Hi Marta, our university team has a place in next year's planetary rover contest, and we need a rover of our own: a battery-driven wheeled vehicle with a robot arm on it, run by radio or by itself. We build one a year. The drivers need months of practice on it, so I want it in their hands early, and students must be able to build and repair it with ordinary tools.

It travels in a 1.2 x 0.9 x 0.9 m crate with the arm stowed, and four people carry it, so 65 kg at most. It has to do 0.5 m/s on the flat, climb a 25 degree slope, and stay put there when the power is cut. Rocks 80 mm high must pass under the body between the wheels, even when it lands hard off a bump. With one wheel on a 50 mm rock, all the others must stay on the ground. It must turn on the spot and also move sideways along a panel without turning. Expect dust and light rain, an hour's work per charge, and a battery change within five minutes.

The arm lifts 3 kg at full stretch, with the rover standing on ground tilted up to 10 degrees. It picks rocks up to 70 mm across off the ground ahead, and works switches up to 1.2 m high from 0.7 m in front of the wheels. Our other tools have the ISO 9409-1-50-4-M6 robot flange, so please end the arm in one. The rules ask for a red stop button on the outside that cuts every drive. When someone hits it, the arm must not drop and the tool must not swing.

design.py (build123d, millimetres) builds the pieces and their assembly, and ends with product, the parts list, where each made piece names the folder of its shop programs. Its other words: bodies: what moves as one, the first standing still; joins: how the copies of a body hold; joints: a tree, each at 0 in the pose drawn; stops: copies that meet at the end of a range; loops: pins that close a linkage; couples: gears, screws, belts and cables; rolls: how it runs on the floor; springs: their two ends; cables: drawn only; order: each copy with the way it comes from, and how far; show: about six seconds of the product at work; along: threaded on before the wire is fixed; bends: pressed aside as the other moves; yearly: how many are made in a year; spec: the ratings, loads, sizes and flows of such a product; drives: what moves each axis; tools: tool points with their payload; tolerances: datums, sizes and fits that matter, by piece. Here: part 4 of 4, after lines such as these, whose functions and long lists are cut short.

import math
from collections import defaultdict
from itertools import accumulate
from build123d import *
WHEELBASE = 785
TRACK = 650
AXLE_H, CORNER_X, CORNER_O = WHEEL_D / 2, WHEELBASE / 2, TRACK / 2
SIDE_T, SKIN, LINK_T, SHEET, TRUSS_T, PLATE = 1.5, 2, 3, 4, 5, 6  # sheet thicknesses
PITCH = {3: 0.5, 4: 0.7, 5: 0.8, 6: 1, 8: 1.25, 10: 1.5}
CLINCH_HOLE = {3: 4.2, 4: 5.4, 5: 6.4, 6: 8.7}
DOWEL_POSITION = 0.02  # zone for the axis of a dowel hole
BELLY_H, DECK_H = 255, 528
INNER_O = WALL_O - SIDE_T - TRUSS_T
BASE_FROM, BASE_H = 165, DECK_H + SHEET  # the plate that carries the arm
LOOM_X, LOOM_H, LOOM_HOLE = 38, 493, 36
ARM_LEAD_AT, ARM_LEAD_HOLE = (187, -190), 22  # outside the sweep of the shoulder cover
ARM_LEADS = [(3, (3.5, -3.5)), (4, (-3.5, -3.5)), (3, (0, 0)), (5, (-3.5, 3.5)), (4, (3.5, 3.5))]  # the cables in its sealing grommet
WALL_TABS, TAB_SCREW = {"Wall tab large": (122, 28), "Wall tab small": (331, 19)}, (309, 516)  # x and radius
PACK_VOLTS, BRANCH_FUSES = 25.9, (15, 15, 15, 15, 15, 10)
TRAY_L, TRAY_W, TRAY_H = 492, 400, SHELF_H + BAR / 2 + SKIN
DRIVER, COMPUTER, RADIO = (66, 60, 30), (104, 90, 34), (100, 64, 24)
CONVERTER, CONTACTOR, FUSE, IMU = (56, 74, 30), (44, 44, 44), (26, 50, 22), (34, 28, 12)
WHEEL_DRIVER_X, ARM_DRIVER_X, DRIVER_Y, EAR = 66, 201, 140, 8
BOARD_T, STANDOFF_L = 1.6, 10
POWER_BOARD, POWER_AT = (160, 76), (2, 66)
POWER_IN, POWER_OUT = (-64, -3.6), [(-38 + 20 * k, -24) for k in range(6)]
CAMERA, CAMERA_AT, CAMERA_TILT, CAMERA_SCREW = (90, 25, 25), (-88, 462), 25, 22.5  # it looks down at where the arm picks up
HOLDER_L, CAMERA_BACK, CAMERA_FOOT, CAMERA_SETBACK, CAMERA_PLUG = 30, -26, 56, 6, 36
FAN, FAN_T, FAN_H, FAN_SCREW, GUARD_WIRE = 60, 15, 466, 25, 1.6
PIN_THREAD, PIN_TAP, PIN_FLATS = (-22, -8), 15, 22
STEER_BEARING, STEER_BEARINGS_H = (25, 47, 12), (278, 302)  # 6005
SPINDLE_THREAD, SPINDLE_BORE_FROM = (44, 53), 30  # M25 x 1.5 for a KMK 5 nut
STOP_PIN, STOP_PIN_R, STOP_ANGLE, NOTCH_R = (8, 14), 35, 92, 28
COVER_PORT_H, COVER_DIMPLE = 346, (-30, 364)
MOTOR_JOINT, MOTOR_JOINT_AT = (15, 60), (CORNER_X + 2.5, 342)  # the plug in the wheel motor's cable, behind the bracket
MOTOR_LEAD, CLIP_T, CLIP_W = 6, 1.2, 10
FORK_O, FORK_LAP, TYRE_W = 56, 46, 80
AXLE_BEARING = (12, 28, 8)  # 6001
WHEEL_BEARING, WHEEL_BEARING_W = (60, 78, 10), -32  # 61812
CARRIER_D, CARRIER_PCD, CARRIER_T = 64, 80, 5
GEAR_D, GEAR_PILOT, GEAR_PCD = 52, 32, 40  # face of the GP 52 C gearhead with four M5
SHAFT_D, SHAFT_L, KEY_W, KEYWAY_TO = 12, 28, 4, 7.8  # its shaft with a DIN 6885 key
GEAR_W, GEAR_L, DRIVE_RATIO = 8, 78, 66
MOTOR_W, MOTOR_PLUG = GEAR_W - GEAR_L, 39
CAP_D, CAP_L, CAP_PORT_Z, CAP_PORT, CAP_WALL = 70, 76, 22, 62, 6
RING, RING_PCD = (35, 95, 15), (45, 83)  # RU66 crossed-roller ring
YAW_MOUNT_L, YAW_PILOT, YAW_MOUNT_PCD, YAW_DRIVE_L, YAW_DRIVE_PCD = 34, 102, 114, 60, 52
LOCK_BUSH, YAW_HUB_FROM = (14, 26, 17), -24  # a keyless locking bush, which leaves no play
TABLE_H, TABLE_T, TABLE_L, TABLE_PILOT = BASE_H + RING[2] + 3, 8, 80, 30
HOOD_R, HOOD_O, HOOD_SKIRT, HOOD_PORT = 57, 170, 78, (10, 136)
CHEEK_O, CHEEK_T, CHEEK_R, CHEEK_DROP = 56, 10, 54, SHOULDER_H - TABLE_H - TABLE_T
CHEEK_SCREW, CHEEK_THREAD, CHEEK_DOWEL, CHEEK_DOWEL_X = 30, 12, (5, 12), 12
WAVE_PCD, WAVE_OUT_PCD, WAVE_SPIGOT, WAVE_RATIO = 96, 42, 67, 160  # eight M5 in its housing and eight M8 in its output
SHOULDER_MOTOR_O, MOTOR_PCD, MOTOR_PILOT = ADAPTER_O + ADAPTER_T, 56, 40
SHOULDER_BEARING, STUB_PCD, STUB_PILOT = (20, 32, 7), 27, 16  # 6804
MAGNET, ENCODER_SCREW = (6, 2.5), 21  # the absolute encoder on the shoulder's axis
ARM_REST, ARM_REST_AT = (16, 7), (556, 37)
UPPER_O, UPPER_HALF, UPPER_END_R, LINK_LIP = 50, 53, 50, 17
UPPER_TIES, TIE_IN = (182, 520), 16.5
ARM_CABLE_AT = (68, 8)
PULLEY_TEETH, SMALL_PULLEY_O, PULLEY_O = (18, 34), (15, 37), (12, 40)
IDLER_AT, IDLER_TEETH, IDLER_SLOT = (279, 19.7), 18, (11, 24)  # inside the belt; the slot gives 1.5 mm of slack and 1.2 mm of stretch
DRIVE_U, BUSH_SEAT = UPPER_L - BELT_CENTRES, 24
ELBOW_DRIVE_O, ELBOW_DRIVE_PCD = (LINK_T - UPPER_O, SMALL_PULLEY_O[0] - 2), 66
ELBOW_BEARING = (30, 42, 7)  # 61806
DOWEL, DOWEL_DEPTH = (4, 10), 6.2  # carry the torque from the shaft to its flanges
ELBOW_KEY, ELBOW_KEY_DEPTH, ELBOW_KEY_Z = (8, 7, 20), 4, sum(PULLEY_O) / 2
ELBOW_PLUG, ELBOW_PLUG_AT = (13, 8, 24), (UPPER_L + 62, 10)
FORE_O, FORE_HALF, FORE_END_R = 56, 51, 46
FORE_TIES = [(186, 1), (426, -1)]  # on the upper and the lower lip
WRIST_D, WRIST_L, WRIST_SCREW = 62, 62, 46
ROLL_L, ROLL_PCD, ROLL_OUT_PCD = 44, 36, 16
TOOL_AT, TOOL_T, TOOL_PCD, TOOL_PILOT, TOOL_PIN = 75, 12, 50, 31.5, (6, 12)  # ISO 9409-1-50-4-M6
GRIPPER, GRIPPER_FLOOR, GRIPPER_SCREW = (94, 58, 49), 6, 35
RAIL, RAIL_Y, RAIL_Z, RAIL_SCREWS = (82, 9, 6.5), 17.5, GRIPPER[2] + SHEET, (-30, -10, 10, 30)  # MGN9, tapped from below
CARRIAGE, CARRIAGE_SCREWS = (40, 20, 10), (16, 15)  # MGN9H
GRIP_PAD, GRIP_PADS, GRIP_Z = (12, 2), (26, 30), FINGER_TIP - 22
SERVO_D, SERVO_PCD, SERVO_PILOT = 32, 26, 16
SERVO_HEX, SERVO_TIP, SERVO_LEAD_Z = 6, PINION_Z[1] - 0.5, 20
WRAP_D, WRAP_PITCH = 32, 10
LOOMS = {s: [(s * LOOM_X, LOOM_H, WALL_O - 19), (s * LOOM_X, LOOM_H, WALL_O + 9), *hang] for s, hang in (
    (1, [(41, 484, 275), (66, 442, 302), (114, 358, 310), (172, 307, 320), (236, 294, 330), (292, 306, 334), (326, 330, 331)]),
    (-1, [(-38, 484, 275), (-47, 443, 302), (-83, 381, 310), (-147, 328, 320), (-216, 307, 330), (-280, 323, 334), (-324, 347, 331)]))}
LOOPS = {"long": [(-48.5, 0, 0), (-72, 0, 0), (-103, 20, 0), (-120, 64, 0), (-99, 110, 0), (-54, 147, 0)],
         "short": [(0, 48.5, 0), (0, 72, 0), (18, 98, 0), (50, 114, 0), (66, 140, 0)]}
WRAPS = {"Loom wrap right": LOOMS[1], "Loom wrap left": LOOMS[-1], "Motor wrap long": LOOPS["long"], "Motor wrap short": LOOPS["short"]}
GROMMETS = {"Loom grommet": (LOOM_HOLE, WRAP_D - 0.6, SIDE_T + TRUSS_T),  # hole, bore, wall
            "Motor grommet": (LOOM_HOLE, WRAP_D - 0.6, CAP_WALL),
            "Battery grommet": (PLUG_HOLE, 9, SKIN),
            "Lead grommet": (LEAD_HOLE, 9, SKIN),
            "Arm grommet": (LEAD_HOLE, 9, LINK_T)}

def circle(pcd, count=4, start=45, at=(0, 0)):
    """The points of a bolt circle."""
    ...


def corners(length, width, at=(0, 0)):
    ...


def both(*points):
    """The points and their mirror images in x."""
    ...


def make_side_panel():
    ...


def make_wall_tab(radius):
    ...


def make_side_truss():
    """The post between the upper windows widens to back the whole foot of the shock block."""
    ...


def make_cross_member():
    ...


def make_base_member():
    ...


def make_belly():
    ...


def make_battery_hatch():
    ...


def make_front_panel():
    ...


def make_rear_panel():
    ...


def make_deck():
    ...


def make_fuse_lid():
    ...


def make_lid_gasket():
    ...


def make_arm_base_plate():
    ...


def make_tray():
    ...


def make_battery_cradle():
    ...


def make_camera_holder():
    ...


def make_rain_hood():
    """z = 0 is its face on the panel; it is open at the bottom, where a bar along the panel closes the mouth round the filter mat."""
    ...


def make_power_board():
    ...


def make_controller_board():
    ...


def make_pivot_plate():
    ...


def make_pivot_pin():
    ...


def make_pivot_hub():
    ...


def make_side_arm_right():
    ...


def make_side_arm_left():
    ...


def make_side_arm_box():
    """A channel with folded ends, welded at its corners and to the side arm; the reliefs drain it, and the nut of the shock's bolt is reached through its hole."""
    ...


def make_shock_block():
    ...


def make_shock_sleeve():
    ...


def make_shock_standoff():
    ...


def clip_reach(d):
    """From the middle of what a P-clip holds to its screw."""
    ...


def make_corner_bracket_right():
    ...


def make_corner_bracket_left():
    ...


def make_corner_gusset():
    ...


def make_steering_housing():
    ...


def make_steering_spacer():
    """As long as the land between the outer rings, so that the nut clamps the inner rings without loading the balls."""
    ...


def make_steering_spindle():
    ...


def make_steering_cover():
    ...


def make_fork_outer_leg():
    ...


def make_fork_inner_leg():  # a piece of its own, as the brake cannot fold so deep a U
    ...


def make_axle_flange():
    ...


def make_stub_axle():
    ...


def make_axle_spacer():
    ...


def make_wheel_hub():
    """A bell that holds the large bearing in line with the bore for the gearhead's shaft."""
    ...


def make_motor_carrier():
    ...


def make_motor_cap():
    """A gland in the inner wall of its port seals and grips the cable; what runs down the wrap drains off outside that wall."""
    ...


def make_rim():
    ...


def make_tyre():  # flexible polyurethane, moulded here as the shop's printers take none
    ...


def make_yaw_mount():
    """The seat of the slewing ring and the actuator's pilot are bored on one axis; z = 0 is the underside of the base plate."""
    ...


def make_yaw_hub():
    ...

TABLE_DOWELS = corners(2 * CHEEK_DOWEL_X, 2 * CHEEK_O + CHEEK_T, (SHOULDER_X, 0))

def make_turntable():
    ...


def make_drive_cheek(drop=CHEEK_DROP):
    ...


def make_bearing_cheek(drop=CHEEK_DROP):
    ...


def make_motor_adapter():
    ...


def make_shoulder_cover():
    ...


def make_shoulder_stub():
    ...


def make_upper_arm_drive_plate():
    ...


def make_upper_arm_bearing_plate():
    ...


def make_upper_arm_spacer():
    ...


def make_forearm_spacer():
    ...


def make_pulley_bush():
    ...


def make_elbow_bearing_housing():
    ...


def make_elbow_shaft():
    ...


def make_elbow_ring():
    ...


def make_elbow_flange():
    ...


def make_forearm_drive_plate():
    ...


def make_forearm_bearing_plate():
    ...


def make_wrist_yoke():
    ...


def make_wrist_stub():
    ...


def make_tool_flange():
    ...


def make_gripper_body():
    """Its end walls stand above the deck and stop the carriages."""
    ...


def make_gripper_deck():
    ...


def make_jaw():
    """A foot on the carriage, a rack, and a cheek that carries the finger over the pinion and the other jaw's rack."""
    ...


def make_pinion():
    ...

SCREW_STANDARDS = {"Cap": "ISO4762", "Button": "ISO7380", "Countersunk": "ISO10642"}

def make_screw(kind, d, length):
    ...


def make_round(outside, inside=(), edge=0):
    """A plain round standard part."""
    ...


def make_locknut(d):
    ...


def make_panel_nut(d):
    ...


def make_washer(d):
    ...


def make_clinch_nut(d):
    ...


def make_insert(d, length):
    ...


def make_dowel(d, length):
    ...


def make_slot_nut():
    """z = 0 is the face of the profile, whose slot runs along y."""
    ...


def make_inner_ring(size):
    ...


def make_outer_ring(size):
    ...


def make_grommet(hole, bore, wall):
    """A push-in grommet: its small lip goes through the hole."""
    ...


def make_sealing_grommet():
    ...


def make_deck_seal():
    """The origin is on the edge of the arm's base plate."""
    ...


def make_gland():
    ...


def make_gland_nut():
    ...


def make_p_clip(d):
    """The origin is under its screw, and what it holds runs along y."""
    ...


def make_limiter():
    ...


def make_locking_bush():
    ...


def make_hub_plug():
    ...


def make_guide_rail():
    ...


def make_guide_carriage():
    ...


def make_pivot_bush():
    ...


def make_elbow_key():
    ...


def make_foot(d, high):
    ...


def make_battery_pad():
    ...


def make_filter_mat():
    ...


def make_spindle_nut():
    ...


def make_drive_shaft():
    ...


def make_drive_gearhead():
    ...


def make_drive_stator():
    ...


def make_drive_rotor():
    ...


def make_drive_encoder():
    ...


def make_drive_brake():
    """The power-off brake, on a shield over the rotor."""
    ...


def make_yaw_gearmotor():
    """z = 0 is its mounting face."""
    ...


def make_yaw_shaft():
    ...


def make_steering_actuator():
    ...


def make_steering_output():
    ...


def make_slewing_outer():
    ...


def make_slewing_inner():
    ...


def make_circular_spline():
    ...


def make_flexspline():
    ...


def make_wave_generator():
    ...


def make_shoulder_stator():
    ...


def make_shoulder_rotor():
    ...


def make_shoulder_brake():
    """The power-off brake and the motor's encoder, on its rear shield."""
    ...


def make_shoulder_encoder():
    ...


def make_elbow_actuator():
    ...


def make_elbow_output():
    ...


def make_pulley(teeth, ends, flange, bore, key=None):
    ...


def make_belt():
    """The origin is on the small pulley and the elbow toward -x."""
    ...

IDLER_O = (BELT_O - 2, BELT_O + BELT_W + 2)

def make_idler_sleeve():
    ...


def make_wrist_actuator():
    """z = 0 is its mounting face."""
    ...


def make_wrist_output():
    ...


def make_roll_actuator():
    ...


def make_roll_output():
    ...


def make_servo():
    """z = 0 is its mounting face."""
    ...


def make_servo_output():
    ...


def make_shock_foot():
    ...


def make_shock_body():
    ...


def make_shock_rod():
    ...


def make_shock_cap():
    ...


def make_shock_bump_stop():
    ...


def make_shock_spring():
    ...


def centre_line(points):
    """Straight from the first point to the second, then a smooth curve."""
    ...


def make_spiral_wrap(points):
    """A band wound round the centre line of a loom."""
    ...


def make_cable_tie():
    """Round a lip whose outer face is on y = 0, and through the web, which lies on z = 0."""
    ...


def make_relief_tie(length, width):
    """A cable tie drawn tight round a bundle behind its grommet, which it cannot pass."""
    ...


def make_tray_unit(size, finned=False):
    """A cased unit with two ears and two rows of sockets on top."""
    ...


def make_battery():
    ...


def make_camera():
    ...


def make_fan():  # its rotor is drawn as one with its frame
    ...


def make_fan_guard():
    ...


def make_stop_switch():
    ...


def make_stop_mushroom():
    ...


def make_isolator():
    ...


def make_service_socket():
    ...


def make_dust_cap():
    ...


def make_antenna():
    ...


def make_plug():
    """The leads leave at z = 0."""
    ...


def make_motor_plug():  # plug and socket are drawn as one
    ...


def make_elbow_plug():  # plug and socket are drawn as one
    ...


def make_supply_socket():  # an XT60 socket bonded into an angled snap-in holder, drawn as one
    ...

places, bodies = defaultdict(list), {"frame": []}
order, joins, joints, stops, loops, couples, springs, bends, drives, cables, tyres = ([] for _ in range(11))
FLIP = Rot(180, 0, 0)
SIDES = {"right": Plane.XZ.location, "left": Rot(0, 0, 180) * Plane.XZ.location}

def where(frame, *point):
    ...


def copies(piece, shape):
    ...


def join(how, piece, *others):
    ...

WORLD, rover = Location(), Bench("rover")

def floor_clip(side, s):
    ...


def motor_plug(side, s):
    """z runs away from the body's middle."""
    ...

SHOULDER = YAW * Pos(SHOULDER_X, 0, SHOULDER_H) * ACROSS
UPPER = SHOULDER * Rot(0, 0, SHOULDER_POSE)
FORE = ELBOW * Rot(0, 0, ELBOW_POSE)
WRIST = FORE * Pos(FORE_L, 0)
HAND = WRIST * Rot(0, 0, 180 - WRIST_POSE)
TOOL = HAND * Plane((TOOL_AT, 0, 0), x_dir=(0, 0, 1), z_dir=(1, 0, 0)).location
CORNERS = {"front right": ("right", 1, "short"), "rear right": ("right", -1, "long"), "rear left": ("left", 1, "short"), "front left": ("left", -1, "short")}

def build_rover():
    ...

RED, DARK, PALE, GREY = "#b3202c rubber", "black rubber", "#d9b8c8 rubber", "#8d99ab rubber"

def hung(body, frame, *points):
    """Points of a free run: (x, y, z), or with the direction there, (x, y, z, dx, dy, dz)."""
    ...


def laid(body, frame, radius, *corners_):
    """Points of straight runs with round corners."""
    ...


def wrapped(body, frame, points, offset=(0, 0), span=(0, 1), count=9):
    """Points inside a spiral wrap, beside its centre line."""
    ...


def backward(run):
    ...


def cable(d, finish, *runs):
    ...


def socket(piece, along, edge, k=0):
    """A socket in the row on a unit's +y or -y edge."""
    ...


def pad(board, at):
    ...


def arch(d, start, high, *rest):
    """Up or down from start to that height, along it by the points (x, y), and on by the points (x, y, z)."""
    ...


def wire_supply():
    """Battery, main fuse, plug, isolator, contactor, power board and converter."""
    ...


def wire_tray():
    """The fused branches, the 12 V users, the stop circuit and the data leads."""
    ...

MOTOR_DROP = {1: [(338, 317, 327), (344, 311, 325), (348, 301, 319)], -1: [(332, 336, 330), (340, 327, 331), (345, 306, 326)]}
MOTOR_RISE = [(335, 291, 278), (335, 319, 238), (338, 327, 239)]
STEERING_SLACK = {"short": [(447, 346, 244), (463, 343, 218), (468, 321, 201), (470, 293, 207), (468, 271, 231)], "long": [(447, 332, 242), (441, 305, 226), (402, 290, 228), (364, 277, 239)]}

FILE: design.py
def wire_corner(name, side, s, loop):
    """The loom, which carries the steering's and the wheel motor's cable to the corner's clips and plug, and the loop to the motor."""
    arm, fork = f"{name} arm", f"{name} fork"

    def from_driver(d, along, offset, end):
        loom = wrapped("frame", side, LOOMS[s], offset, (0.01, end))
        x, y, z = loom[0][1]
        start = where(side, s * (LOOM_X + along), TRAY_H + DRIVER[2], DRIVER_Y + DRIVER[1] / 2 - 8)
        return arch(d, start, z, (x, math.copysign(INNER_O - 24, y))) + loom

    cable(5, RED, from_driver(5, 0, (-3 * s, 6), 0.97), hung(arm, side, (s * (CORNER_X - 35), COVER_PORT_H, CORNER_O, s, 0, 0)))

    def along(points):
        return hung(arm, side, *((s * x, h, o) for x, h, o in points))

    clip, joined = floor_clip(side, s) * Pos(-clip_reach(MOTOR_LEAD), 0, MOTOR_LEAD / 2 + CLIP_T), motor_plug(side, s)
    cable(MOTOR_LEAD, DARK, from_driver(MOTOR_LEAD, 9, (3 * s, -6), 0.955), along(MOTOR_DROP[s]),
          hung(arm, clip, *((0, s * y, 0, 0, s, 0) for y in (-CLIP_W / 2, CLIP_W / 2))), along(MOTOR_RISE), hung(arm, joined, (0, 0, -MOTOR_JOINT[1] / 2, 0, 0, 1)))
    motor = side * Pos(s * CORNER_X, AXLE_H, CORNER_O - FORK_O - CARRIER_T - CAP_PORT_Z) * Rot(0, 90 - 90 * s, 0)
    plug = Vector(LOOPS[loop][0]).normalized()
    cable(MOTOR_LEAD, DARK, hung(arm, joined, (0, 0, MOTOR_JOINT[1] / 2, 0, 0, 1)), along(STEERING_SLACK[loop]),
          backward(wrapped(fork, motor, LOOPS[loop], span=(0.3, 1), count=4)), hung(fork, motor, (*LOOPS[loop][1], *-plug), (*(plug * MOTOR_PLUG), *-plug)))
    number = list(CORNERS).index(name) + 1
    join("press", f"Loom grommet-{number}", rover.put("frame", "Loom wrap " + ("right" if s > 0 else "left"), side, "wound"))
    join("press", f"Motor grommet-{number}", rover.put(fork, f"Motor wrap {loop}", motor, "wound"))


def wire_arm():
    """The shoulder's motor, brake and encoders from their driver; supply and CAN from actuator to actuator."""
    def through_deck(start, lane, high=None):
        """Up through the grommet and into a loop on the deck, which is the slack for the yaw and the shoulder."""
        (d, spot), radius = ARM_LEADS[lane], 41 - 5.5 * lane
        x, y = ARM_LEAD_AT[0] + spot[0], ARM_LEAD_AT[1] + spot[1]
        (turn, middle), lying, below = (95, ARM_LEAD_AT[1] + 30), DECK_H + SKIN + d / 2, (x, y, DECK_H - 10 - 30 * (not high))
        inside = arch(d, start, high, (x, y), below) if high else hung("frame", WORLD, (*start, 0, 0, 1), (*below, 0, 0, 1))
        return inside + hung("frame", WORLD, (x, y, DECK_H - 3, 0, 0, 1), (x, y, BASE_H + 2, 0, 0, 1), (x - 22, middle - radius, BASE_H + 23), (turn + 16, middle - radius, lying + 2), (turn, middle - radius, lying, -1, 0, 0),
                             (turn - radius, middle, lying, 0, 1, 0), (turn, middle + radius, lying, 1, 0, 0), (turn + 52, middle + radius, lying, 1, 0, 0))

    encoder = -CHEEK_O - CHEEK_T - 5
    cable(3, DARK, through_deck(socket("Motor driver", 0, -1, 2), 2),
          hung("turret", SHOULDER, (-134, -76, 136), (-112, -70, 90), (-96, -70, 20), (-84, -68, -36), (-50, -62, -72), (-10, -48, encoder - 2), (0, -16, encoder, 0, 1, 0)))
    for d, finish, k in ((5, DARK, -1), (4, GREY, 1)):
        loop = [(-98, -46, 126), (-70, -20, 170), (-46, 10, 186), (-58, 34, 186), (-84, 30, 170), (-86, 15, 145)]
        cable(d, finish, through_deck(socket("Motor driver", 8 * k, -1, 2), 3 + (k > 0)),
              hung("turret", SHOULDER * Pos(3 + 2 * k, -2 * k, 2.5 * k), *loop), hung("turret", SHOULDER, (-HOOD_R - 2, HOOD_PORT[0], HOOD_PORT[1] + 4 * k, 1, 0, 0), (-51, HOOD_PORT[0], HOOD_PORT[1] + 4 * k, 1, 0, 0)))

    port_o, (u, v) = ELBOW_DRIVE_O[0] + 14, ARM_CABLE_AT
    for d, finish, k, start in ((4, RED, -1, pad(POWER_AT, POWER_OUT[5])), (3, PALE, 1, socket("Motor driver", 22, 1, 2))):
        cable(d, finish, through_deck(start, 1 - (k > 0), 468 if k < 0 else 440), hung("turret", SHOULDER * Pos(-2 * k, 2 * k), (-110, -40, 94), (-98, -2, 94), (-76, 12, 80)),
              laid("upper arm", UPPER, 16, (-u, v + 2.2 * k, UPPER_O + 3), (-u, v + 2.2 * k, port_o), (-u - 50, 4 * k, port_o), (44 - DRIVE_U, 4 * k, port_o)))

    def leave(k):
        return hung("upper arm", UPPER, (-DRIVE_U - 44, 4 * k, port_o, -1, 0, 0))

    wrist = WRIST * Pos(0, 0, FORE_O + LINK_T + 27)
    cable(4, DARK, leave(-1), hung("upper arm", UPPER, (-280, -26, -18), (-315, -55, 12), (-360, -58, 38), (-430, -56, 43), (-UPPER_TIES[1], -55.2, 43), (-566, -55, 58)),
          hung("forearm", FORE, (-8, -30, 66), (-3, -3, 66), (18, 30, 69), (51, 48, 78), (95, 56, 76), (FORE_TIES[0][0], 52, 75.2), (222, 43, 77), (259, 27, 72), (335, -16, 68), (395, -44, 76), (FORE_TIES[1][0], -47.5, 75.2), (452, -50, 79), (473, -42, 84)),
          hung("forearm", wrist, (-14, -27, 0, 0.4, 1, 0)))
    plug = UPPER * Pos(-ELBOW_PLUG_AT[0], ELBOW_PLUG_AT[1]) * Rot(-90, 0, 0)
    rover.put("upper arm", "Elbow plug", plug, [(-30, 0, 0)])
    cable(4, RED, leave(1), hung("upper arm", UPPER, (-310, 10, -26), (-420, -16, -10), (-560, -34, 0), (-630, -32, 0)), hung("upper arm", plug, (0, 0, -ELBOW_PLUG[2] / 2, 0, 0, 1)))
    cable(4, RED, hung("upper arm", plug, (0, 0, ELBOW_PLUG[2] / 2, 0, 0, 1)),
          hung("forearm", FORE, (-36, 48, 10), (-4, 56, 22), (45, 61, 44), (102, 60, 64), (FORE_TIES[0][0], 53.4, 70), (215, 53, 76), (250, 46, 81), (331, 3, 81), (378, -36, 83), (404, -51, 79), (FORE_TIES[1][0], -52.5, 75.2), (462, -74, 80), (486, -58, 90),
               (470, -36, 101), (438, -31, 102), (423, -12, 95), (436, 1, 88)), hung("forearm", wrist, (-WRIST_D / 2 - 6, 2, 0, 1, 0, 0)))
    cable(5, RED, hung("forearm", wrist, (14, 27, 0, 0.4, 1, 0), (19, 45, -8), (6, 58, -26), (-22, 62, -50), (-56, 57, -72), (-68, 52, -100), (-46, 52, -116), (-26, 47, -99)), hung("wrist", HAND, (24, -22, 0, -0.3, 1, 0)))
    z = SERVO_LEAD_Z
    cable(5, DARK, hung("wrist", HAND, (36, 22, 0, 0, 1, 0), (34, 36, 12), (18, 39, 28), (2, 39, 12), (6, 39, -14), (28, 39, -30), (52, 42, -28)), hung("hand", TOOL, (-20, -50, -4), (-6, -49, z - 6), (0, -GRIPPER[1] / 2, z, 0, 1, 0), (0, -SERVO_D / 2, z, 0, 1, 0)))

    rover.put("frame", "Bundle tie", Pos(*ARM_LEAD_AT, DECK_H - 1.5) * FLIP, "tied")
    for u in UPPER_TIES:
        join("tie", "Upper arm drive plate-1", rover.put("upper arm", "Cable tie", UPPER * Pos(-u, -UPPER_HALF, UPPER_O) * FLIP, "tied"))
    for u, s in FORE_TIES:
        join("tie", "Forearm drive plate-1", rover.put("forearm", "Cable tie", FORE * Pos(u, s * FORE_HALF, FORE_O) * Rot(0, 0, 90 - 90 * s), "tied"))


build_rover()
wire_supply()
wire_tray()
for corner_name, (side_name, way_along, motor_loop) in CORNERS.items():
    wire_corner(corner_name, SIDES[side_name], way_along, motor_loop)
wire_arm()
order.extend(rover.steps)


def thread(d, points, start, end, male=False, pitch=None):
    return [{"male": male, "d": d, "pitch": pitch or PITCH[d], "from": [x, y, start], "to": [x, y, end]} for x, y in points]


def made(material, finish, *names):
    return {name: {"folder": name.lower().replace(" ", "_"), "material": material, "finish": finish} for name in names}


def bought(name, **parts):
    """The parts of one bought unit: piece = (finish, grams, threads)."""
    return {piece.replace("_", " "): {"bought": name, "finish": finish, "grams": grams, **({"threads": more[0]} if more else {})} for piece, (finish, grams, *more) in parts.items()}


def bearing(piece, name, grams, inner=0.5):
    """inner is the inner ring's share of the mass."""
    return {f"{piece} {ring} ring": {"bought": name, "finish": "steel", "grams": round(grams * share, 1)} for ring, share in (("inner", inner), ("outer", 1 - inner))}


AXIS = [(0, 0)]
BLUE, LIGHT_BLUE, ORANGE, BLACK = "#0a3f9e paint", "#1673e6 plastic", "#e8900c plastic", "black plastic"
BLACK_METAL, BLUE_METAL, BARE = "#15171b paint", "#1f78d1 paint", "aluminium"
SHEET_ALLOY, BAR_ALLOY = "aluminium 5052-H32", "aluminium 6061-T6"
pieces = {
    **made(SHEET_ALLOY, BLUE, "Side panel", "Belly", "Front panel", "Rear panel", "Deck", "Battery hatch", "Fuse lid", "Forearm drive plate", "Forearm bearing plate"),
    **made(SHEET_ALLOY, BARE, "Side truss", "Arm base plate", "Tray", "Pivot plate", "Side arm right", "Side arm left", "Corner bracket right", "Corner bracket left",
           "Side arm box", "Corner gusset", "Gripper deck", "Fork outer leg", "Fork inner leg", "Upper arm drive plate", "Upper arm bearing plate", "Wrist yoke"),
    **made("aluminium 6063-T6", BARE, "Cross member", "Base member"),
    **made(BAR_ALLOY, BARE, "Pivot hub", "Axle spacer", "Wheel hub", "Motor carrier", "Yaw mount", "Turntable", "Drive cheek", "Bearing cheek", "Motor adapter",
           "Upper arm spacer", "Forearm spacer", "Elbow bearing housing", "Elbow ring", "Steering spacer", "Tool flange"),
    **made(BAR_ALLOY, "black anodised", "Steering housing", "Axle flange"),
    **made("aluminium 7075-T6", BARE, "Yaw hub", "Elbow shaft", "Shoulder stub", "Wrist stub"),
    **made(BAR_ALLOY, "blue anodised", "Stub axle"),
    **made("stainless steel 303", "stainless steel", "Pivot pin", "Shock standoff", "Elbow flange"),
    **made("stainless steel 304", "stainless steel", "Shock sleeve"),
    **made("steel C45", "blackened steel", "Steering spindle"),
    **made("phosphor bronze", "bronze", "Pulley bush"),
    **made("brass C360", "brass", "Pinion"),
    **made("PETG", LIGHT_BLUE, "Steering cover"),
    **made("PETG", ORANGE, "Shoulder cover"),
    **made("PETG", BLACK, "Battery cradle", "Camera holder", "Rain hood"),
    **made("PETG", "#3d4b5e plastic", *WALL_TABS),
    **made("PA12", "#1b1e23 plastic", "Shock block", "Motor cap", "Gripper body", "Jaw"),
    **made("PA12", "#39424d plastic", "Rim"),
    **made("TPU", "#ee9a2e plastic", "Tyre"),
    **made("rubber EPDM", "black rubber", "Lid gasket"),
    **made("FR4", "green", "Power board", "Controller board"),
    **{name: {"bought": SCREW_STANDARDS[name.split()[0]] + " " + name.split()[-1], "finish": "stainless steel"} for name in places if " screw M" in name},
    "Countersunk screw M3x10": {"bought": "ISO10642 M3x10", "finish": BLUE},
    "Cap screw M8x110": {"bought": "ISO4762 M8x110", "finish": "blackened steel"},
    **{name: {"bought": standard} for name, standard in {
        "Washer M8": "ISO7089 M8", "Washer M10": "ISO7089 M10", "Locknut M8": "ISO7040 M8", "Locknut M10": "ISO7040 M10", **{f"Clinch nut M{d}": f"CLINCH M{d}" for d in CLINCH_HOLE},
        "Insert M4": "INSERT M4x8", "Insert M5": "INSERT M5x9", "Standoff": f"STANDOFF M3x{STANDOFF_L}", "Stop pin": "ISO2338 8x14", "Elbow dowel": "ISO2338 4x10",
        "Washer M6": "ISO7089 M6", "Spring washer M4": "DIN137 M4", "Grip pad": "FOOT 12x2",
        "Arm rest": "FOOT 16x7", "Cheek dowel": "ISO2338 5x12", "Tool pin": "ISO2338 6x12", "Cable gland": "GLAND M12"}.items()},
    **bearing("Axle bearing", "sealed ball bearing 6001-2RS 12x28x8", 22, 0.3),
    **bearing("Shoulder bearing", "sealed ball bearing 6804-2RS 20x32x7", 18, 0.3),
    **bearing("Steering bearing", "sealed ball bearing 6005-2RS 25x47x12", 80, 0.3),
    **bearing("Wheel bearing", "sealed ball bearing 61812-2RS 60x78x10", 105),
    **bearing("Elbow bearing", "sealed ball bearing 61806-2RS 30x42x7", 26),
    **bought("slot nut M5 with a sprung ball, for a 6 mm slot", Slot_nut=("zinc steel", 2, thread(5, AXIS, -0.6, -5.5))),
    **bought("bearing locknut KMK 5 M25x1.5 with a locking insert", Spindle_nut=("steel", 30, thread(25, AXIS, 0, 9, pitch=1.5))),
    **bought("heavy washer DIN 7349 M3, 9 x 1", Washer_M3=("zinc steel", 0.4)),
    **bought("flanged steel compression limiter M5, 7 x 5", Compression_limiter=("zinc steel", 1.4)),
    **bought("keyless cone clamp bush 14 x 26 x 17, 50 N m", Locking_bush=("steel", 50)),
    **bought("miniature linear guide MGN9H, rail 82 mm tapped from below",
             Guide_rail=("steel", 30, thread(4, [(x, 0) for x in RAIL_SCREWS], 0, RAIL[2])), Guide_carriage=("steel", 26, thread(3, corners(*CARRIAGE_SCREWS), CARRIAGE[2], CARRIAGE[2] - 4))),
    **bought("parallel key DIN 6885 8x7x20", Elbow_key=("steel", 8)),
    **bought("flanged polymer plain bearing 16x18x12", Pivot_bush=("#3b3d40 plastic", 1.2)),
    **bought(f"maxon EC 60 flat brushless motor 24 V 100 W with encoder, power-off brake of 0.4 N m and GP 52 C planetary gearbox {DRIVE_RATIO}:1",
             Drive_gearhead=("steel", 560, thread(5, circle(GEAR_PCD), GEAR_W, GEAR_W - 9)), Drive_shaft=("steel", 210, thread(4, AXIS, GEAR_W + SHAFT_L, GEAR_W + SHAFT_L - 10)),
             Drive_stator=(BARE, 215), Drive_rotor=("blackened steel", 125), Drive_encoder=("#1d6b35 plastic", 15), Drive_brake=(BLACK_METAL, 90)),
    **bought("planetary servo actuator 24 V 60 W 36:1 with driver and absolute encoder", Steering_actuator=(BLACK_METAL, 370), Steering_output=("steel", 80)),
    **bought("coil-over shock absorber, 155 mm between eyes, 33 mm stroke, spring 16 N/mm of free length 94",
             Shock_body=(BARE, 70), Shock_foot=(BLUE_METAL, 45), Shock_rod=("chrome", 55), Shock_cap=(BLUE_METAL, 25), Shock_spring=("#e9e7e0 paint", 88), Shock_bump_stop=("black rubber", 2)),
    **bought("strain wave servo actuator 24 V 100 W 120:1 with driver, absolute output encoder and power-off brake of 30 N m at the output",
             Yaw_gearmotor=(BLACK_METAL, 650, thread(4, circle(YAW_DRIVE_PCD, 6, 0), 0, -8)), Yaw_shaft=("steel", 130)),
    **bought("sealed crossed-roller slewing ring bearing RU66 35x95x15", Slewing_outer_ring=("steel", 350), Slewing_inner_ring=("steel", 270, thread(4, circle(RING_PCD[0], 8, 22.5), RING[2], 0.5))),
    **bought(f"strain wave gearbox size 25, {WAVE_RATIO}:1, with input and output bearings and seals",
             Circular_spline=("steel", 620), Flexspline=("steel", 330, thread(8, circle(WAVE_OUT_PCD, 8, 22.5), UPPER_O, UPPER_O + 12)), Wave_generator=("steel", 150)),
    **bought("EC 90 flat brushless motor 24 V 260 W with encoder and power-off brake of 0.75 N m",
             Shoulder_stator=(BARE, 600, thread(5, circle(MOTOR_PCD), SHOULDER_MOTOR_O, SHOULDER_MOTOR_O + 9)), Shoulder_rotor=("blackened steel", 350), Shoulder_brake=(BLACK_METAL, 200)),
    **bought("sealed absolute magnetic encoder, 14 bit, 5 V", Shoulder_encoder=(BLACK, 15)), **bought("diametric encoder magnet 6 x 2.5", Encoder_magnet=("chrome", 0.5)),
    **bought("strain wave servo actuator 24 V 100 W 100:1 with driver, absolute output encoder and power-off brake of 22 to 26 N m at the output",
             Elbow_actuator=(BLACK_METAL, 650, thread(4, circle(ELBOW_DRIVE_PCD, 6, 0), ELBOW_DRIVE_O[0], ELBOW_DRIVE_O[0] + 9)), Elbow_output=("steel", 130)),
    **bought("timing pulley HTD 8M, 18 teeth, cut 22 wide from aluminium pulley bar, no flanges, bore 12 with keyway", Small_pulley=(BARE, 85)),
    **bought("timing pulley HTD 34-8M-20, aluminium, 28 wide over its flanges, ordered without hub, bore 30 with keyway", Large_pulley=(BARE, 340)),
    "Elbow belt": {"bought": "timing belt HTD 1000-8M-20 with steel cords", "material": "rubber", "finish": "black rubber", "grams": 115},
    **bought("toothed idler pulley HTD 18-8M-20 with flanges, on ball bearings, M6", Idler_sleeve=("steel", 40, thread(6, AXIS, UPPER_O - LINK_T, UPPER_O - LINK_T - 16)), Idler_roller=(BARE, 75)),
    **bought("planetary servo actuator 24 V 50 W 36:1 with driver, absolute encoder and power-off brake of 10 N m at the output",
             Wrist_actuator=(BLACK_METAL, 390, thread(4, corners(WRIST_SCREW, WRIST_SCREW), 0, 9)), Wrist_output=("steel", 70, thread(4, circle(STUB_PCD), -7, 1))),
    **bought("planetary servo actuator 24 V 20 W 36:1 with driver, absolute encoder and power-off brake of 2 N m at the output",
             Roll_actuator=(BLACK_METAL, 200, thread(3, circle(ROLL_PCD), 0, -8)), Roll_output=("steel", 35, thread(3, circle(ROLL_OUT_PCD), 7, -1))),
    **bought("planetary servo actuator 24 V 15 W, 2 N m, with driver, encoder, power-off brake of 2 N m at the output and a 6 mm hexagon shaft",
             Gripper_servo=(BLACK_METAL, 130, thread(3, circle(SERVO_PCD), 0, -6)), Servo_output=("steel", 25, thread(3, AXIS, SERVO_TIP, SERVO_TIP - 9))),
    **bought("lithium-ion battery pack 25.9 V 20 Ah with protection board, thermistor and a charging port fused at 10 A", Battery=("#20242b plastic", 3200)),
    "Battery pad": {"bought": "self-adhesive foam pad 18 x 25 x 3", "material": "foam", "finish": "black rubber"},
    "Filter mat": {"bought": "washable open-cell filter foam 66 x 16 x 10, cut slightly oversize", "material": "foam", "finish": "black rubber"},
    **{piece: {"bought": name, "finish": finish, "grams": grams} for piece, name, finish, grams in (
        ("Motor driver", "brushless motor driver 24 V 15 A with CAN, two encoder inputs and brake output", BARE, 125),
        ("Computer", "single-board computer 12 V 25 W in a case", BLACK_METAL, 300), ("Radio", "wifi radio module 5 GHz, 12 V 6 W", "white plastic", 130),
        ("Converter", "DC-DC converter 24 V to 12 V 8 A", BARE, 200), ("Contactor", "contactor 100 A with a 12 V coil", BLACK, 150),
        ("Main fuse", "fuse 40 A in a holder", BLACK, 40), ("Logic fuse", "fuse 7.5 A in a holder", BLACK, 40), ("Inertial unit", "inertial sensor 5 V", "#c0281e plastic", 15))},
    **bought("depth camera 5 V USB", Depth_camera=(BARE, 75, thread(3, both((CAMERA_SCREW, 0)), CAMERA_BACK, CAMERA_BACK + 6))),
    **bought("fan 60 x 15, 12 V 1.5 W", Fan=(BLACK, 35, thread(4, corners(2 * FAN_SCREW, 2 * FAN_SCREW), 0, -FAN_T))),
    **bought("wire finger guard for a 60 mm fan", Fan_guard=("chrome", 8)),
    **bought("emergency stop switch 22 mm, latching, normally closed", Stop_switch=("#f0d21c plastic", 35, thread(22, AXIS, 0, -12, True, 1)), Stop_mushroom=("#c81e2b plastic", 8)),
    **bought("battery isolator switch 50 A", Isolator=("#c81e2b plastic", 60, thread(22, AXIS, 0, -12, True, 1))),
    **bought("panel nut M22x1", Switch_nut=(BLACK, 2, thread(22, AXIS, 0, 4, pitch=1))),
    **bought("sealed Ethernet panel socket with captive dust cap", Service_socket=(BLACK, 15, thread(20, AXIS, 0, -16, True, 1)), Dust_cap=("#4a4d52 plastic", 3)),
    **bought("panel nut M20x1", Socket_nut=(BLACK, 2, thread(20, AXIS, 0, 4, pitch=1))),
    **{piece: {"bought": "cable tie 3.6 x 100", "material": "PA6", "finish": BLACK, "flexible": True} for piece in ("Cable tie", "Lead tie", "Bundle tie")},
    **bought("whip antenna 5 GHz with adhesive base", Antenna=(BLACK, 6)),
    **bought("angled snap-in panel socket XT60, 60 A", Supply_socket=(BLACK, 7)),
    **bought("battery plug XT60, 60 A", Battery_plug=("#d9952b plastic", 6)), **bought("charging plug XT60, 60 A", Charge_plug=("#d9952b plastic", 6)),
    **bought("in-line plug and socket, 2 poles of 15 A and 2 for signals", Elbow_plug=("#c81e2b plastic", 5)),
    **bought("sealed in-line plug and socket, 3 poles of 15 A and 12 for signals and brake", Motor_plug=(BLACK, 22)),
    **bought("rubber-lined P-clip 6 mm, M4", Cable_clip=("zinc steel", 2)), **bought("rubber-lined P-clip 15 mm, M4", Plug_clip=("zinc steel", 4)),
    **bought("gland locknut M12x1.5", Gland_nut=(BLACK, 1, thread(12, AXIS, 0, 2.8, pitch=1.5))),
    "Deck grommet": {"bought": f"slit sealing grommet for five cables, for a {ARM_LEAD_HOLE} mm hole in {SHEET} mm", "material": "rubber EPDM", "finish": "black rubber"},
    "Hub plug": {"bought": f"blanking plug for a {LOCK_BUSH[1]} mm bore", "material": "rubber EPDM", "finish": "black rubber"},
    "Deck seal": {"bought": "self-adhesive lip seal 18 mm wide", "material": "rubber EPDM", "finish": "black rubber"},
    **{piece: {"bought": f"push-in rubber grommet, slit, for a {hole} mm hole in {wall} mm", "material": "rubber EPDM", "finish": "black rubber"} for piece, (hole, _, wall) in GROMMETS.items()},
    **{piece: {"bought": f"spiral cable wrap {WRAP_D} mm, {round(centre_line(path).length, -1):.0f} mm long", "material": "HDPE", "finish": "#14161c plastic"} for piece, path in WRAPS.items()},
}
pieces["Shock bump stop"]["material"] = "rubber"
pieces["Pivot pin"]["threads"] = thread(10, AXIS, *PIN_THREAD, True)
pieces["Steering spindle"]["threads"] = thread(25, AXIS, *SPINDLE_THREAD, True, 1.5)


def dowel_holes(points):
    return {"features": [{"at": list(at), "d": CHEEK_DOWEL[0], "size": "H7", "position": DOWEL_POSITION} for at in points]}


def steering(angles):
    return {f"{name} steering": angle for name, angle in zip(CORNERS, angles)}


SPIN = math.degrees(math.atan2(WHEELBASE, TRACK))

if __name__ == "__main__":
    assembly = Compound(children=[
        *copies("Side truss", make_side_truss()),  # Side truss
        *copies("Cross member", make_cross_member()),  # Cross member
        *copies("Base member", make_base_member()),  # Base member
        *copies("Side panel", make_side_panel()),  # Side panel
        *copies("Wall tab large", make_wall_tab(WALL_TABS["Wall tab large"][1])),  # Wall tab large
        *copies("Wall tab small", make_wall_tab(WALL_TABS["Wall tab small"][1])),  # Wall tab small
        *copies("Pivot pin", make_pivot_pin()),  # Pivot pin
        *copies("Corner bracket right", make_corner_bracket_right()),  # Corner bracket right
        *copies("Corner gusset", make_corner_gusset()),  # Corner gusset
        *copies("Steering housing", make_steering_housing()),  # Steering housing
        *copies("Steering spacer", make_steering_spacer()),  # Steering spacer
        *copies("Steering spindle", make_steering_spindle()),  # Steering spindle
        *copies("Steering cover", make_steering_cover()),  # Steering cover
        *copies("Fork outer leg", make_fork_outer_leg()),  # Fork outer leg
        *copies("Fork inner leg", make_fork_inner_leg()),  # Fork inner leg
        *copies("Rim", make_rim()),  # Rim
        *copies("Tyre", make_tyre()),  # Tyre
        *copies("Wheel hub", make_wheel_hub()),  # Wheel hub
        *copies("Motor carrier", make_motor_carrier()),  # Motor carrier
        *copies("Motor cap", make_motor_cap()),  # Motor cap
        *copies("Axle spacer", make_axle_spacer()),  # Axle spacer
        *copies("Axle flange", make_axle_flange()),  # Axle flange
        *copies("Stub axle", make_stub_axle()),  # Stub axle
        *copies("Side arm right", make_side_arm_right()),  # Side arm right
        *copies("Pivot hub", make_pivot_hub()),  # Pivot hub
        *copies("Shock block", make_shock_block()),  # Shock block
        *copies("Shock sleeve", make_shock_sleeve()),  # Shock sleeve
        *copies("Shock standoff", make_shock_standoff()),  # Shock standoff
        *copies("Corner bracket left", make_corner_bracket_left()),  # Corner bracket left
        *copies("Side arm left", make_side_arm_left()),  # Side arm left
        *copies("Side arm box", make_side_arm_box()),  # Side arm box
        *copies("Pivot plate", make_pivot_plate()),  # Pivot plate
        *copies("Battery cradle", make_battery_cradle()),  # Battery cradle
        *copies("Tray", make_tray()),  # Tray
        *copies("Power board", make_power_board()),  # Power board
        *copies("Controller board", make_controller_board()),  # Controller board
        *copies("Belly", make_belly()),  # Belly
        *copies("Battery hatch", make_battery_hatch()),  # Battery hatch
        *copies("Front panel", make_front_panel()),  # Front panel
        *copies("Camera holder", make_camera_holder()),  # Camera holder
        *copies("Rear panel", make_rear_panel()),  # Rear panel
        *copies("Rain hood", make_rain_hood()),  # Rain hood
        *copies("Deck", make_deck()),  # Deck
        *copies("Lid gasket", make_lid_gasket()),  # Lid gasket
        *copies("Fuse lid", make_fuse_lid()),  # Fuse lid
        *copies("Arm base plate", make_arm_base_plate()),  # Arm base plate
        *copies("Yaw mount", make_yaw_mount()),  # Yaw mount
        *copies("Yaw hub", make_yaw_hub()),  # Yaw hub
        *copies("Turntable", make_turntable()),  # Turntable
        *copies("Drive cheek", make_drive_cheek()),  # Drive cheek
        *copies("Motor adapter", make_motor_adapter()),  # Motor adapter
        *copies("Shoulder cover", make_shoulder_cover()),  # Shoulder cover
        *copies("Upper arm drive plate", make_upper_arm_drive_plate()),  # Upper arm drive plate
        *copies("Elbow bearing housing", make_elbow_bearing_housing()),  # Elbow bearing housing
        *copies("Pulley bush", make_pulley_bush()),  # Pulley bush
        *copies("Upper arm spacer", make_upper_arm_spacer()),  # Upper arm spacer
        *copies("Elbow shaft", make_elbow_shaft()),  # Elbow shaft
        *copies("Elbow ring", make_elbow_ring()),  # Elbow ring
        *copies("Upper arm bearing plate", make_upper_arm_bearing_plate()),  # Upper arm bearing plate
        *copies("Shoulder stub", make_shoulder_stub()),  # Shoulder stub
        *copies("Bearing cheek", make_bearing_cheek()),  # Bearing cheek
        *copies("Forearm drive plate", make_forearm_drive_plate()),  # Forearm drive plate
        *copies("Wrist yoke", make_wrist_yoke()),  # Wrist yoke
        *copies("Tool flange", make_tool_flange()),  # Tool flange
        *copies("Gripper body", make_gripper_body()),  # Gripper body
        *copies("Gripper deck", make_gripper_deck()),  # Gripper deck
        *copies("Pinion", make_pinion()),  # Pinion
        *copies("Jaw", make_jaw()),  # Jaw
        *copies("Wrist stub", make_wrist_stub()),  # Wrist stub
        *copies("Forearm spacer", make_forearm_spacer()),  # Forearm spacer
        *copies("Forearm bearing plate", make_forearm_bearing_plate()),  # Forearm bearing plate
        *copies("Elbow flange", make_elbow_flange()),  # Elbow flange
        *copies("Slot nut", make_slot_nut()),  # Slot nut
        *copies("Washer M10", make_washer(10)),  # Washer M10
        *copies("Locknut M10", make_locknut(10)),  # Locknut M10
        *copies("Service socket", make_service_socket()),  # Service socket
        *copies("Dust cap", make_dust_cap()),  # Dust cap
        *copies("Socket nut", make_panel_nut(20)),  # Socket nut
        *copies("Stop pin", make_dowel(*STOP_PIN)),  # Stop pin
        *copies("Cable clip", make_p_clip(MOTOR_LEAD)),  # Cable clip
        *copies("Plug clip", make_p_clip(MOTOR_JOINT[0])),  # Plug clip
        *copies("Motor plug", make_motor_plug()),  # Motor plug
        *copies("Steering bearing inner ring", make_inner_ring(STEER_BEARING)),  # Steering bearing inner ring
        *copies("Steering bearing outer ring", make_outer_ring(STEER_BEARING)),  # Steering bearing outer ring
        *copies("Spindle nut", make_spindle_nut()),  # Spindle nut
        *copies("Steering actuator", make_steering_actuator()),  # Steering actuator
        *copies("Steering output", make_steering_output()),  # Steering output
        *copies("Clinch nut M5", make_clinch_nut(5)),  # Clinch nut M5
        *copies("Clinch nut M3", make_clinch_nut(3)),  # Clinch nut M3
        *copies("Clinch nut M4", make_clinch_nut(4)),  # Clinch nut M4
        *copies("Compression limiter", make_limiter()),  # Compression limiter
        *copies("Wheel bearing inner ring", make_inner_ring(WHEEL_BEARING)),  # Wheel bearing inner ring
        *copies("Wheel bearing outer ring", make_outer_ring(WHEEL_BEARING)),  # Wheel bearing outer ring

        *copies("Drive gearhead", make_drive_gearhead()),  # Drive gearhead
        *copies("Drive shaft", make_drive_shaft()),  # Drive shaft
        *copies("Drive stator", make_drive_stator()),  # Drive stator
        *copies("Drive rotor", make_drive_rotor()),  # Drive rotor
        *copies("Drive encoder", make_drive_encoder()),  # Drive encoder
        *copies("Drive brake", make_drive_brake()),  # Drive brake
        *copies("Cable gland", make_gland()),  # Cable gland
        *copies("Gland nut", make_gland_nut()),  # Gland nut
        *copies("Motor grommet", make_grommet(*GROMMETS["Motor grommet"])),  # Motor grommet
        *copies("Axle bearing inner ring", make_inner_ring(AXLE_BEARING)),  # Axle bearing inner ring
        *copies("Axle bearing outer ring", make_outer_ring(AXLE_BEARING)),  # Axle bearing outer ring
        *copies("Spring washer M4", make_washer(4)),  # Spring washer M4
        *copies("Clinch nut M6", make_clinch_nut(6)),  # Clinch nut M6
        *copies("Pivot bush", make_pivot_bush()),  # Pivot bush
        *copies("Insert M5", make_insert(5, 9)),  # Insert M5
        *copies("Shock body", make_shock_body()),  # Shock body
        *copies("Shock foot", make_shock_foot()),  # Shock foot
        *copies("Shock rod", make_shock_rod()),  # Shock rod
        *copies("Shock cap", make_shock_cap()),  # Shock cap
        *copies("Shock bump stop", make_shock_bump_stop()),  # Shock bump stop
        *copies("Shock spring", make_shock_spring()),  # Shock spring
        *copies("Washer M8", make_washer(8)),  # Washer M8
        *copies("Locknut M8", make_locknut(8)),  # Locknut M8
        *copies("Loom grommet", make_grommet(*GROMMETS["Loom grommet"])),  # Loom grommet
        *copies("Antenna", make_antenna()),  # Antenna
        *copies("Battery", make_battery()),  # Battery
        *copies("Battery pad", make_battery_pad()),  # Battery pad
        *copies("Battery grommet", make_grommet(*GROMMETS["Battery grommet"])),  # Battery grommet
        *copies("Standoff", make_round([(4.2, 0, STANDOFF_L)], [(3, 0, STANDOFF_L)])),  # Standoff
        *copies("Lead grommet", make_grommet(*GROMMETS["Lead grommet"])),  # Lead grommet
        *copies("Motor driver", make_tray_unit(DRIVER, finned=True)),  # Motor driver
        *copies("Computer", make_tray_unit(COMPUTER, finned=True)),  # Computer
        *copies("Radio", make_tray_unit(RADIO)),  # Radio
        *copies("Converter", make_tray_unit(CONVERTER, finned=True)),  # Converter
        *copies("Contactor", make_tray_unit(CONTACTOR)),  # Contactor
        *copies("Main fuse", make_tray_unit(FUSE)),  # Main fuse
        *copies("Logic fuse", make_tray_unit(FUSE)),  # Logic fuse
        *copies("Inertial unit", make_tray_unit(IMU)),  # Inertial unit
        *copies("Supply socket", make_supply_socket()),  # Supply socket
        *copies("Battery plug", make_plug()),  # Battery plug
        *copies("Charge plug", make_plug()),  # Charge plug
        *copies("Insert M4", make_insert(4, 8)),  # Insert M4
        *copies("Depth camera", make_camera()),  # Depth camera
        *copies("Fan", make_fan()),  # Fan
        *copies("Fan guard", make_fan_guard()),  # Fan guard
        *copies("Filter mat", make_filter_mat()),  # Filter mat
        *copies("Stop switch", make_stop_switch()),  # Stop switch
        *copies("Stop mushroom", make_stop_mushroom()),  # Stop mushroom
        *copies("Isolator", make_isolator()),  # Isolator
        *copies("Switch nut", make_panel_nut(22)),  # Switch nut
        *copies("Deck grommet", make_sealing_grommet()),  # Deck grommet
        *copies("Deck seal", make_deck_seal()),  # Deck seal
        *copies("Arm rest", make_foot(*ARM_REST)),  # Arm rest
        *copies("Yaw gearmotor", make_yaw_gearmotor()),  # Yaw gearmotor
        *copies("Yaw shaft", make_yaw_shaft()),  # Yaw shaft
        *copies("Locking bush", make_locking_bush()),  # Locking bush
        *copies("Hub plug", make_hub_plug()),  # Hub plug
        *copies("Cheek dowel", make_dowel(*CHEEK_DOWEL)),  # Cheek dowel
        *copies("Slewing outer ring", make_slewing_outer()),  # Slewing outer ring
        *copies("Slewing inner ring", make_slewing_inner()),  # Slewing inner ring
        *copies("Circular spline", make_circular_spline()),  # Circular spline
        *copies("Flexspline", make_flexspline()),  # Flexspline
        *copies("Wave generator", make_wave_generator()),  # Wave generator
        *copies("Shoulder stator", make_shoulder_stator()),  # Shoulder stator
        *copies("Shoulder rotor", make_shoulder_rotor()),  # Shoulder rotor
        *copies("Shoulder brake", make_shoulder_brake()),  # Shoulder brake
        *copies("Shoulder encoder", make_shoulder_encoder()),  # Shoulder encoder
        *copies("Encoder magnet", make_round([(MAGNET[0], 0, MAGNET[1])])),  # Encoder magnet
        *copies("Elbow bearing inner ring", make_inner_ring(ELBOW_BEARING)),  # Elbow bearing inner ring
        *copies("Elbow bearing outer ring", make_outer_ring(ELBOW_BEARING)),  # Elbow bearing outer ring
        *copies("Arm grommet", make_grommet(*GROMMETS["Arm grommet"])),  # Arm grommet
        *copies("Idler sleeve", make_idler_sleeve()),  # Idler sleeve
        *copies("Idler roller", make_pulley(IDLER_TEETH, IDLER_O, 1.2, 12.1)),  # Idler roller
        *copies("Elbow dowel", make_dowel(*DOWEL)),  # Elbow dowel
        *copies("Elbow key", make_elbow_key()),  # Elbow key
        *copies("Large pulley", make_pulley(PULLEY_TEETH[1], PULLEY_O, 3, ELBOW_BEARING[0], (ELBOW_KEY[0], 18.3))),  # Large pulley
        *copies("Elbow actuator", make_elbow_actuator()),  # Elbow actuator
        *copies("Elbow output", make_elbow_output()),  # Elbow output
        *copies("Small pulley", make_pulley(PULLEY_TEETH[0], SMALL_PULLEY_O, 0, SHAFT_D, (KEY_W, KEYWAY_TO))),  # Small pulley
        *copies("Elbow belt", make_belt()),  # Elbow belt
        *copies("Elbow plug", make_elbow_plug()),  # Elbow plug
        *copies("Shoulder bearing inner ring", make_inner_ring(SHOULDER_BEARING)),  # Shoulder bearing inner ring
        *copies("Shoulder bearing outer ring", make_outer_ring(SHOULDER_BEARING)),  # Shoulder bearing outer ring
        *copies("Wrist actuator", make_wrist_actuator()),  # Wrist actuator
        *copies("Wrist output", make_wrist_output()),  # Wrist output
        *copies("Roll actuator", make_roll_actuator()),  # Roll actuator
        *copies("Roll output", make_roll_output()),  # Roll output
        *copies("Washer M6", make_washer(6)),  # Washer M6
        *copies("Gripper servo", make_servo()),  # Gripper servo
        *copies("Servo output", make_servo_output()),  # Servo output
        *copies("Tool pin", make_dowel(*TOOL_PIN)),  # Tool pin
        *copies("Guide rail", make_guide_rail()),  # Guide rail
        *copies("Guide carriage", make_guide_carriage()),  # Guide carriage
        *copies("Washer M3", make_washer(3)),  # Washer M3
        *copies("Grip pad", make_foot(*GRIP_PAD)),  # Grip pad
        *copies("Lead tie", make_relief_tie(8.4, 4)),  # Lead tie
        *copies("Loom wrap right", make_spiral_wrap(WRAPS["Loom wrap right"])),  # Loom wrap right
        *copies("Motor wrap short", make_spiral_wrap(WRAPS["Motor wrap short"])),  # Motor wrap short
        *copies("Loom wrap left", make_spiral_wrap(WRAPS["Loom wrap left"])),  # Loom wrap left
        *copies("Motor wrap long", make_spiral_wrap(WRAPS["Motor wrap long"])),  # Motor wrap long
        *copies("Bundle tie", make_relief_tie(12, 12)),  # Bundle tie
        *copies("Cable tie", make_cable_tie()),  # Cable tie
        *copies("Button screw M3x10", make_screw("Button", 3, 10)),  # Button screw M3x10
        *copies("Button screw M3x6", make_screw("Button", 3, 6)),  # Button screw M3x6
        *copies("Button screw M3x8", make_screw("Button", 3, 8)),  # Button screw M3x8
        *copies("Button screw M4x10", make_screw("Button", 4, 10)),  # Button screw M4x10
        *copies("Button screw M4x16", make_screw("Button", 4, 16)),  # Button screw M4x16
        *copies("Button screw M4x40", make_screw("Button", 4, 40)),  # Button screw M4x40
        *copies("Button screw M4x8", make_screw("Button", 4, 8)),  # Button screw M4x8
        *copies("Button screw M5x10", make_screw("Button", 5, 10)),  # Button screw M5x10
        *copies("Button screw M5x12", make_screw("Button", 5, 12)),  # Button screw M5x12
        *copies("Button screw M5x8", make_screw("Button", 5, 8)),  # Button screw M5x8
        *copies("Button screw M6x16", make_screw("Button", 6, 16)),  # Button screw M6x16
        *copies("Button screw M8x12", make_screw("Button", 8, 12)),  # Button screw M8x12
        *copies("Button screw M8x16", make_screw("Button", 8, 16)),  # Button screw M8x16
        *copies("Button screw M8x50", make_screw("Button", 8, 50)),  # Button screw M8x50
        *copies("Cap screw M3x10", make_screw("Cap", 3, 10)),  # Cap screw M3x10
        *copies("Cap screw M3x14", make_screw("Cap", 3, 14)),  # Cap screw M3x14
        *copies("Cap screw M4x20", make_screw("Cap", 4, 20)),  # Cap screw M4x20
        *copies("Cap screw M4x50", make_screw("Cap", 4, 50)),  # Cap screw M4x50
        *copies("Cap screw M5x12", make_screw("Cap", 5, 12)),  # Cap screw M5x12
        *copies("Cap screw M5x14", make_screw("Cap", 5, 14)),  # Cap screw M5x14
        *copies("Cap screw M5x18", make_screw("Cap", 5, 18)),  # Cap screw M5x18
        *copies("Cap screw M5x45", make_screw("Cap", 5, 45)),  # Cap screw M5x45
        *copies("Cap screw M6x16", make_screw("Cap", 6, 16)),  # Cap screw M6x16
        *copies("Cap screw M8x110", make_screw("Cap", 8, 110)),  # Cap screw M8x110
        *copies("Countersunk screw M3x10", make_screw("Countersunk", 3, 10)),  # Countersunk screw M3x10
        *copies("Countersunk screw M5x16", make_screw("Countersunk", 5, 16)),  # Countersunk screw M5x16
    ])

product = {
    "name": "Four-wheel steered planetary rover with a folding arm",
    "yearly": 1,
    "pieces": pieces,
    "bodies": bodies,
    "joins": joins,
    "joints": joints,
    "stops": stops,
    "loops": loops,
    "couples": couples,
    "springs": springs,
    "bends": bends,
    "drives": drives,
    "tools": [{"on": "Gripper body-1", "at": where(TOOL, 0, 0, GRIP_Z), "payload_kg": 3}],
    # The dowel holes of the turntable and of each cheek are reamed in one set-up on the mill. Those of the elbow are reamed through flange and shaft, screwed together and then marked as a pair.
    "tolerances": {"Turntable": dowel_holes((x, y, TABLE_T / 2) for x, y in TABLE_DOWELS),
                   **{cheek: dowel_holes((x, DOWEL_DEPTH / 2 - CHEEK_DROP, z) for x, z in both((CHEEK_DOWEL_X, CHEEK_T / 2))) for cheek in ("Drive cheek", "Bearing cheek")},
                   "together": [["Elbow shaft", "Elbow flange"]]},
    "rolls": {"along": [1, 0, 0], "wheels": tyres},
    # Rails: 25.9 V, 60 A from the battery by the 40 A main fuse beside it, its plug and the isolator. The charging lead comes from the pack's own fused port.
    #   25.9 V, 40 A for the drives, through the contactor to the power board's six fused branches.
    #   12 V, 8 A from the converter, which has a 7.5 A fuse of its own ahead of the contactor: computer, radio, controller board and fan. 5 V, 2 A from the computer's USB: camera and inertial unit.
    # Wheel motors (4), with Hall sensors, encoders and brakes: a 15 A driver each on branches 1 to 4 (15 A), by a 6 mm cable through the loom, the corner's plug and the motor wrap.
    # Steering actuators (4), with their own drivers and encoders: supply and CAN from the same corner's driver, by a 5 mm cable through the loom.
    # Yaw actuator, with its own driver, absolute encoder and brake: branch 5 (15 A) and CAN, inside the body.
    # Shoulder motor: a 15 A driver on branch 5, by a 5 mm cable through the deck; its brake and encoder by the 4 mm cable beside it, and the joint's absolute encoder by a 3 mm one.
    # Elbow, wrist and roll actuators and gripper servo, each with its own driver, encoder and brake: branch 6 (10 A) and CAN, looped on from one to the next in 0.75 mm2 supply cores.
    # Stop button: normally closed, in series with the contactor's coil and the controller board's watchdog transistor; it cuts all drives, and the brakes of wheels, arm and gripper fall in.
    # Controller board: CAN to all drivers, ended by 120 ohms on the board and in the gripper servo; a serial link to the computer. Computer: Ethernet to the radio and both service sockets. Radio: a coaxial lead to each antenna.
    "cables": cables,
    "order": order,
    "show": [
        {"move": {"roll": 400}, "seconds": 1.2},
        {"move": {**steering((SPIN, -SPIN, SPIN, -SPIN)), "shoulder": 70, "elbow": 60}, "seconds": 1.2},
        {"move": {**steering((0, 0, 0, 0)), "yaw": -45, "shoulder": 165, "elbow": 115, "wrist pitch": 140, "gripper": 90}, "seconds": 1.4},
        {"move": {"shoulder": 185, "elbow": 123, "wrist pitch": 147, "wrist roll": 90}, "seconds": 0.8},
        {"move": {"gripper": -10}, "seconds": 0.4},
        {"move": {"yaw": 30, "shoulder": 115, "elbow": 95, "wrist pitch": 170, "wrist roll": -30}, "seconds": 1.4}],
    "spec": {"grams": 50000, "volts": PACK_VOLTS},
}
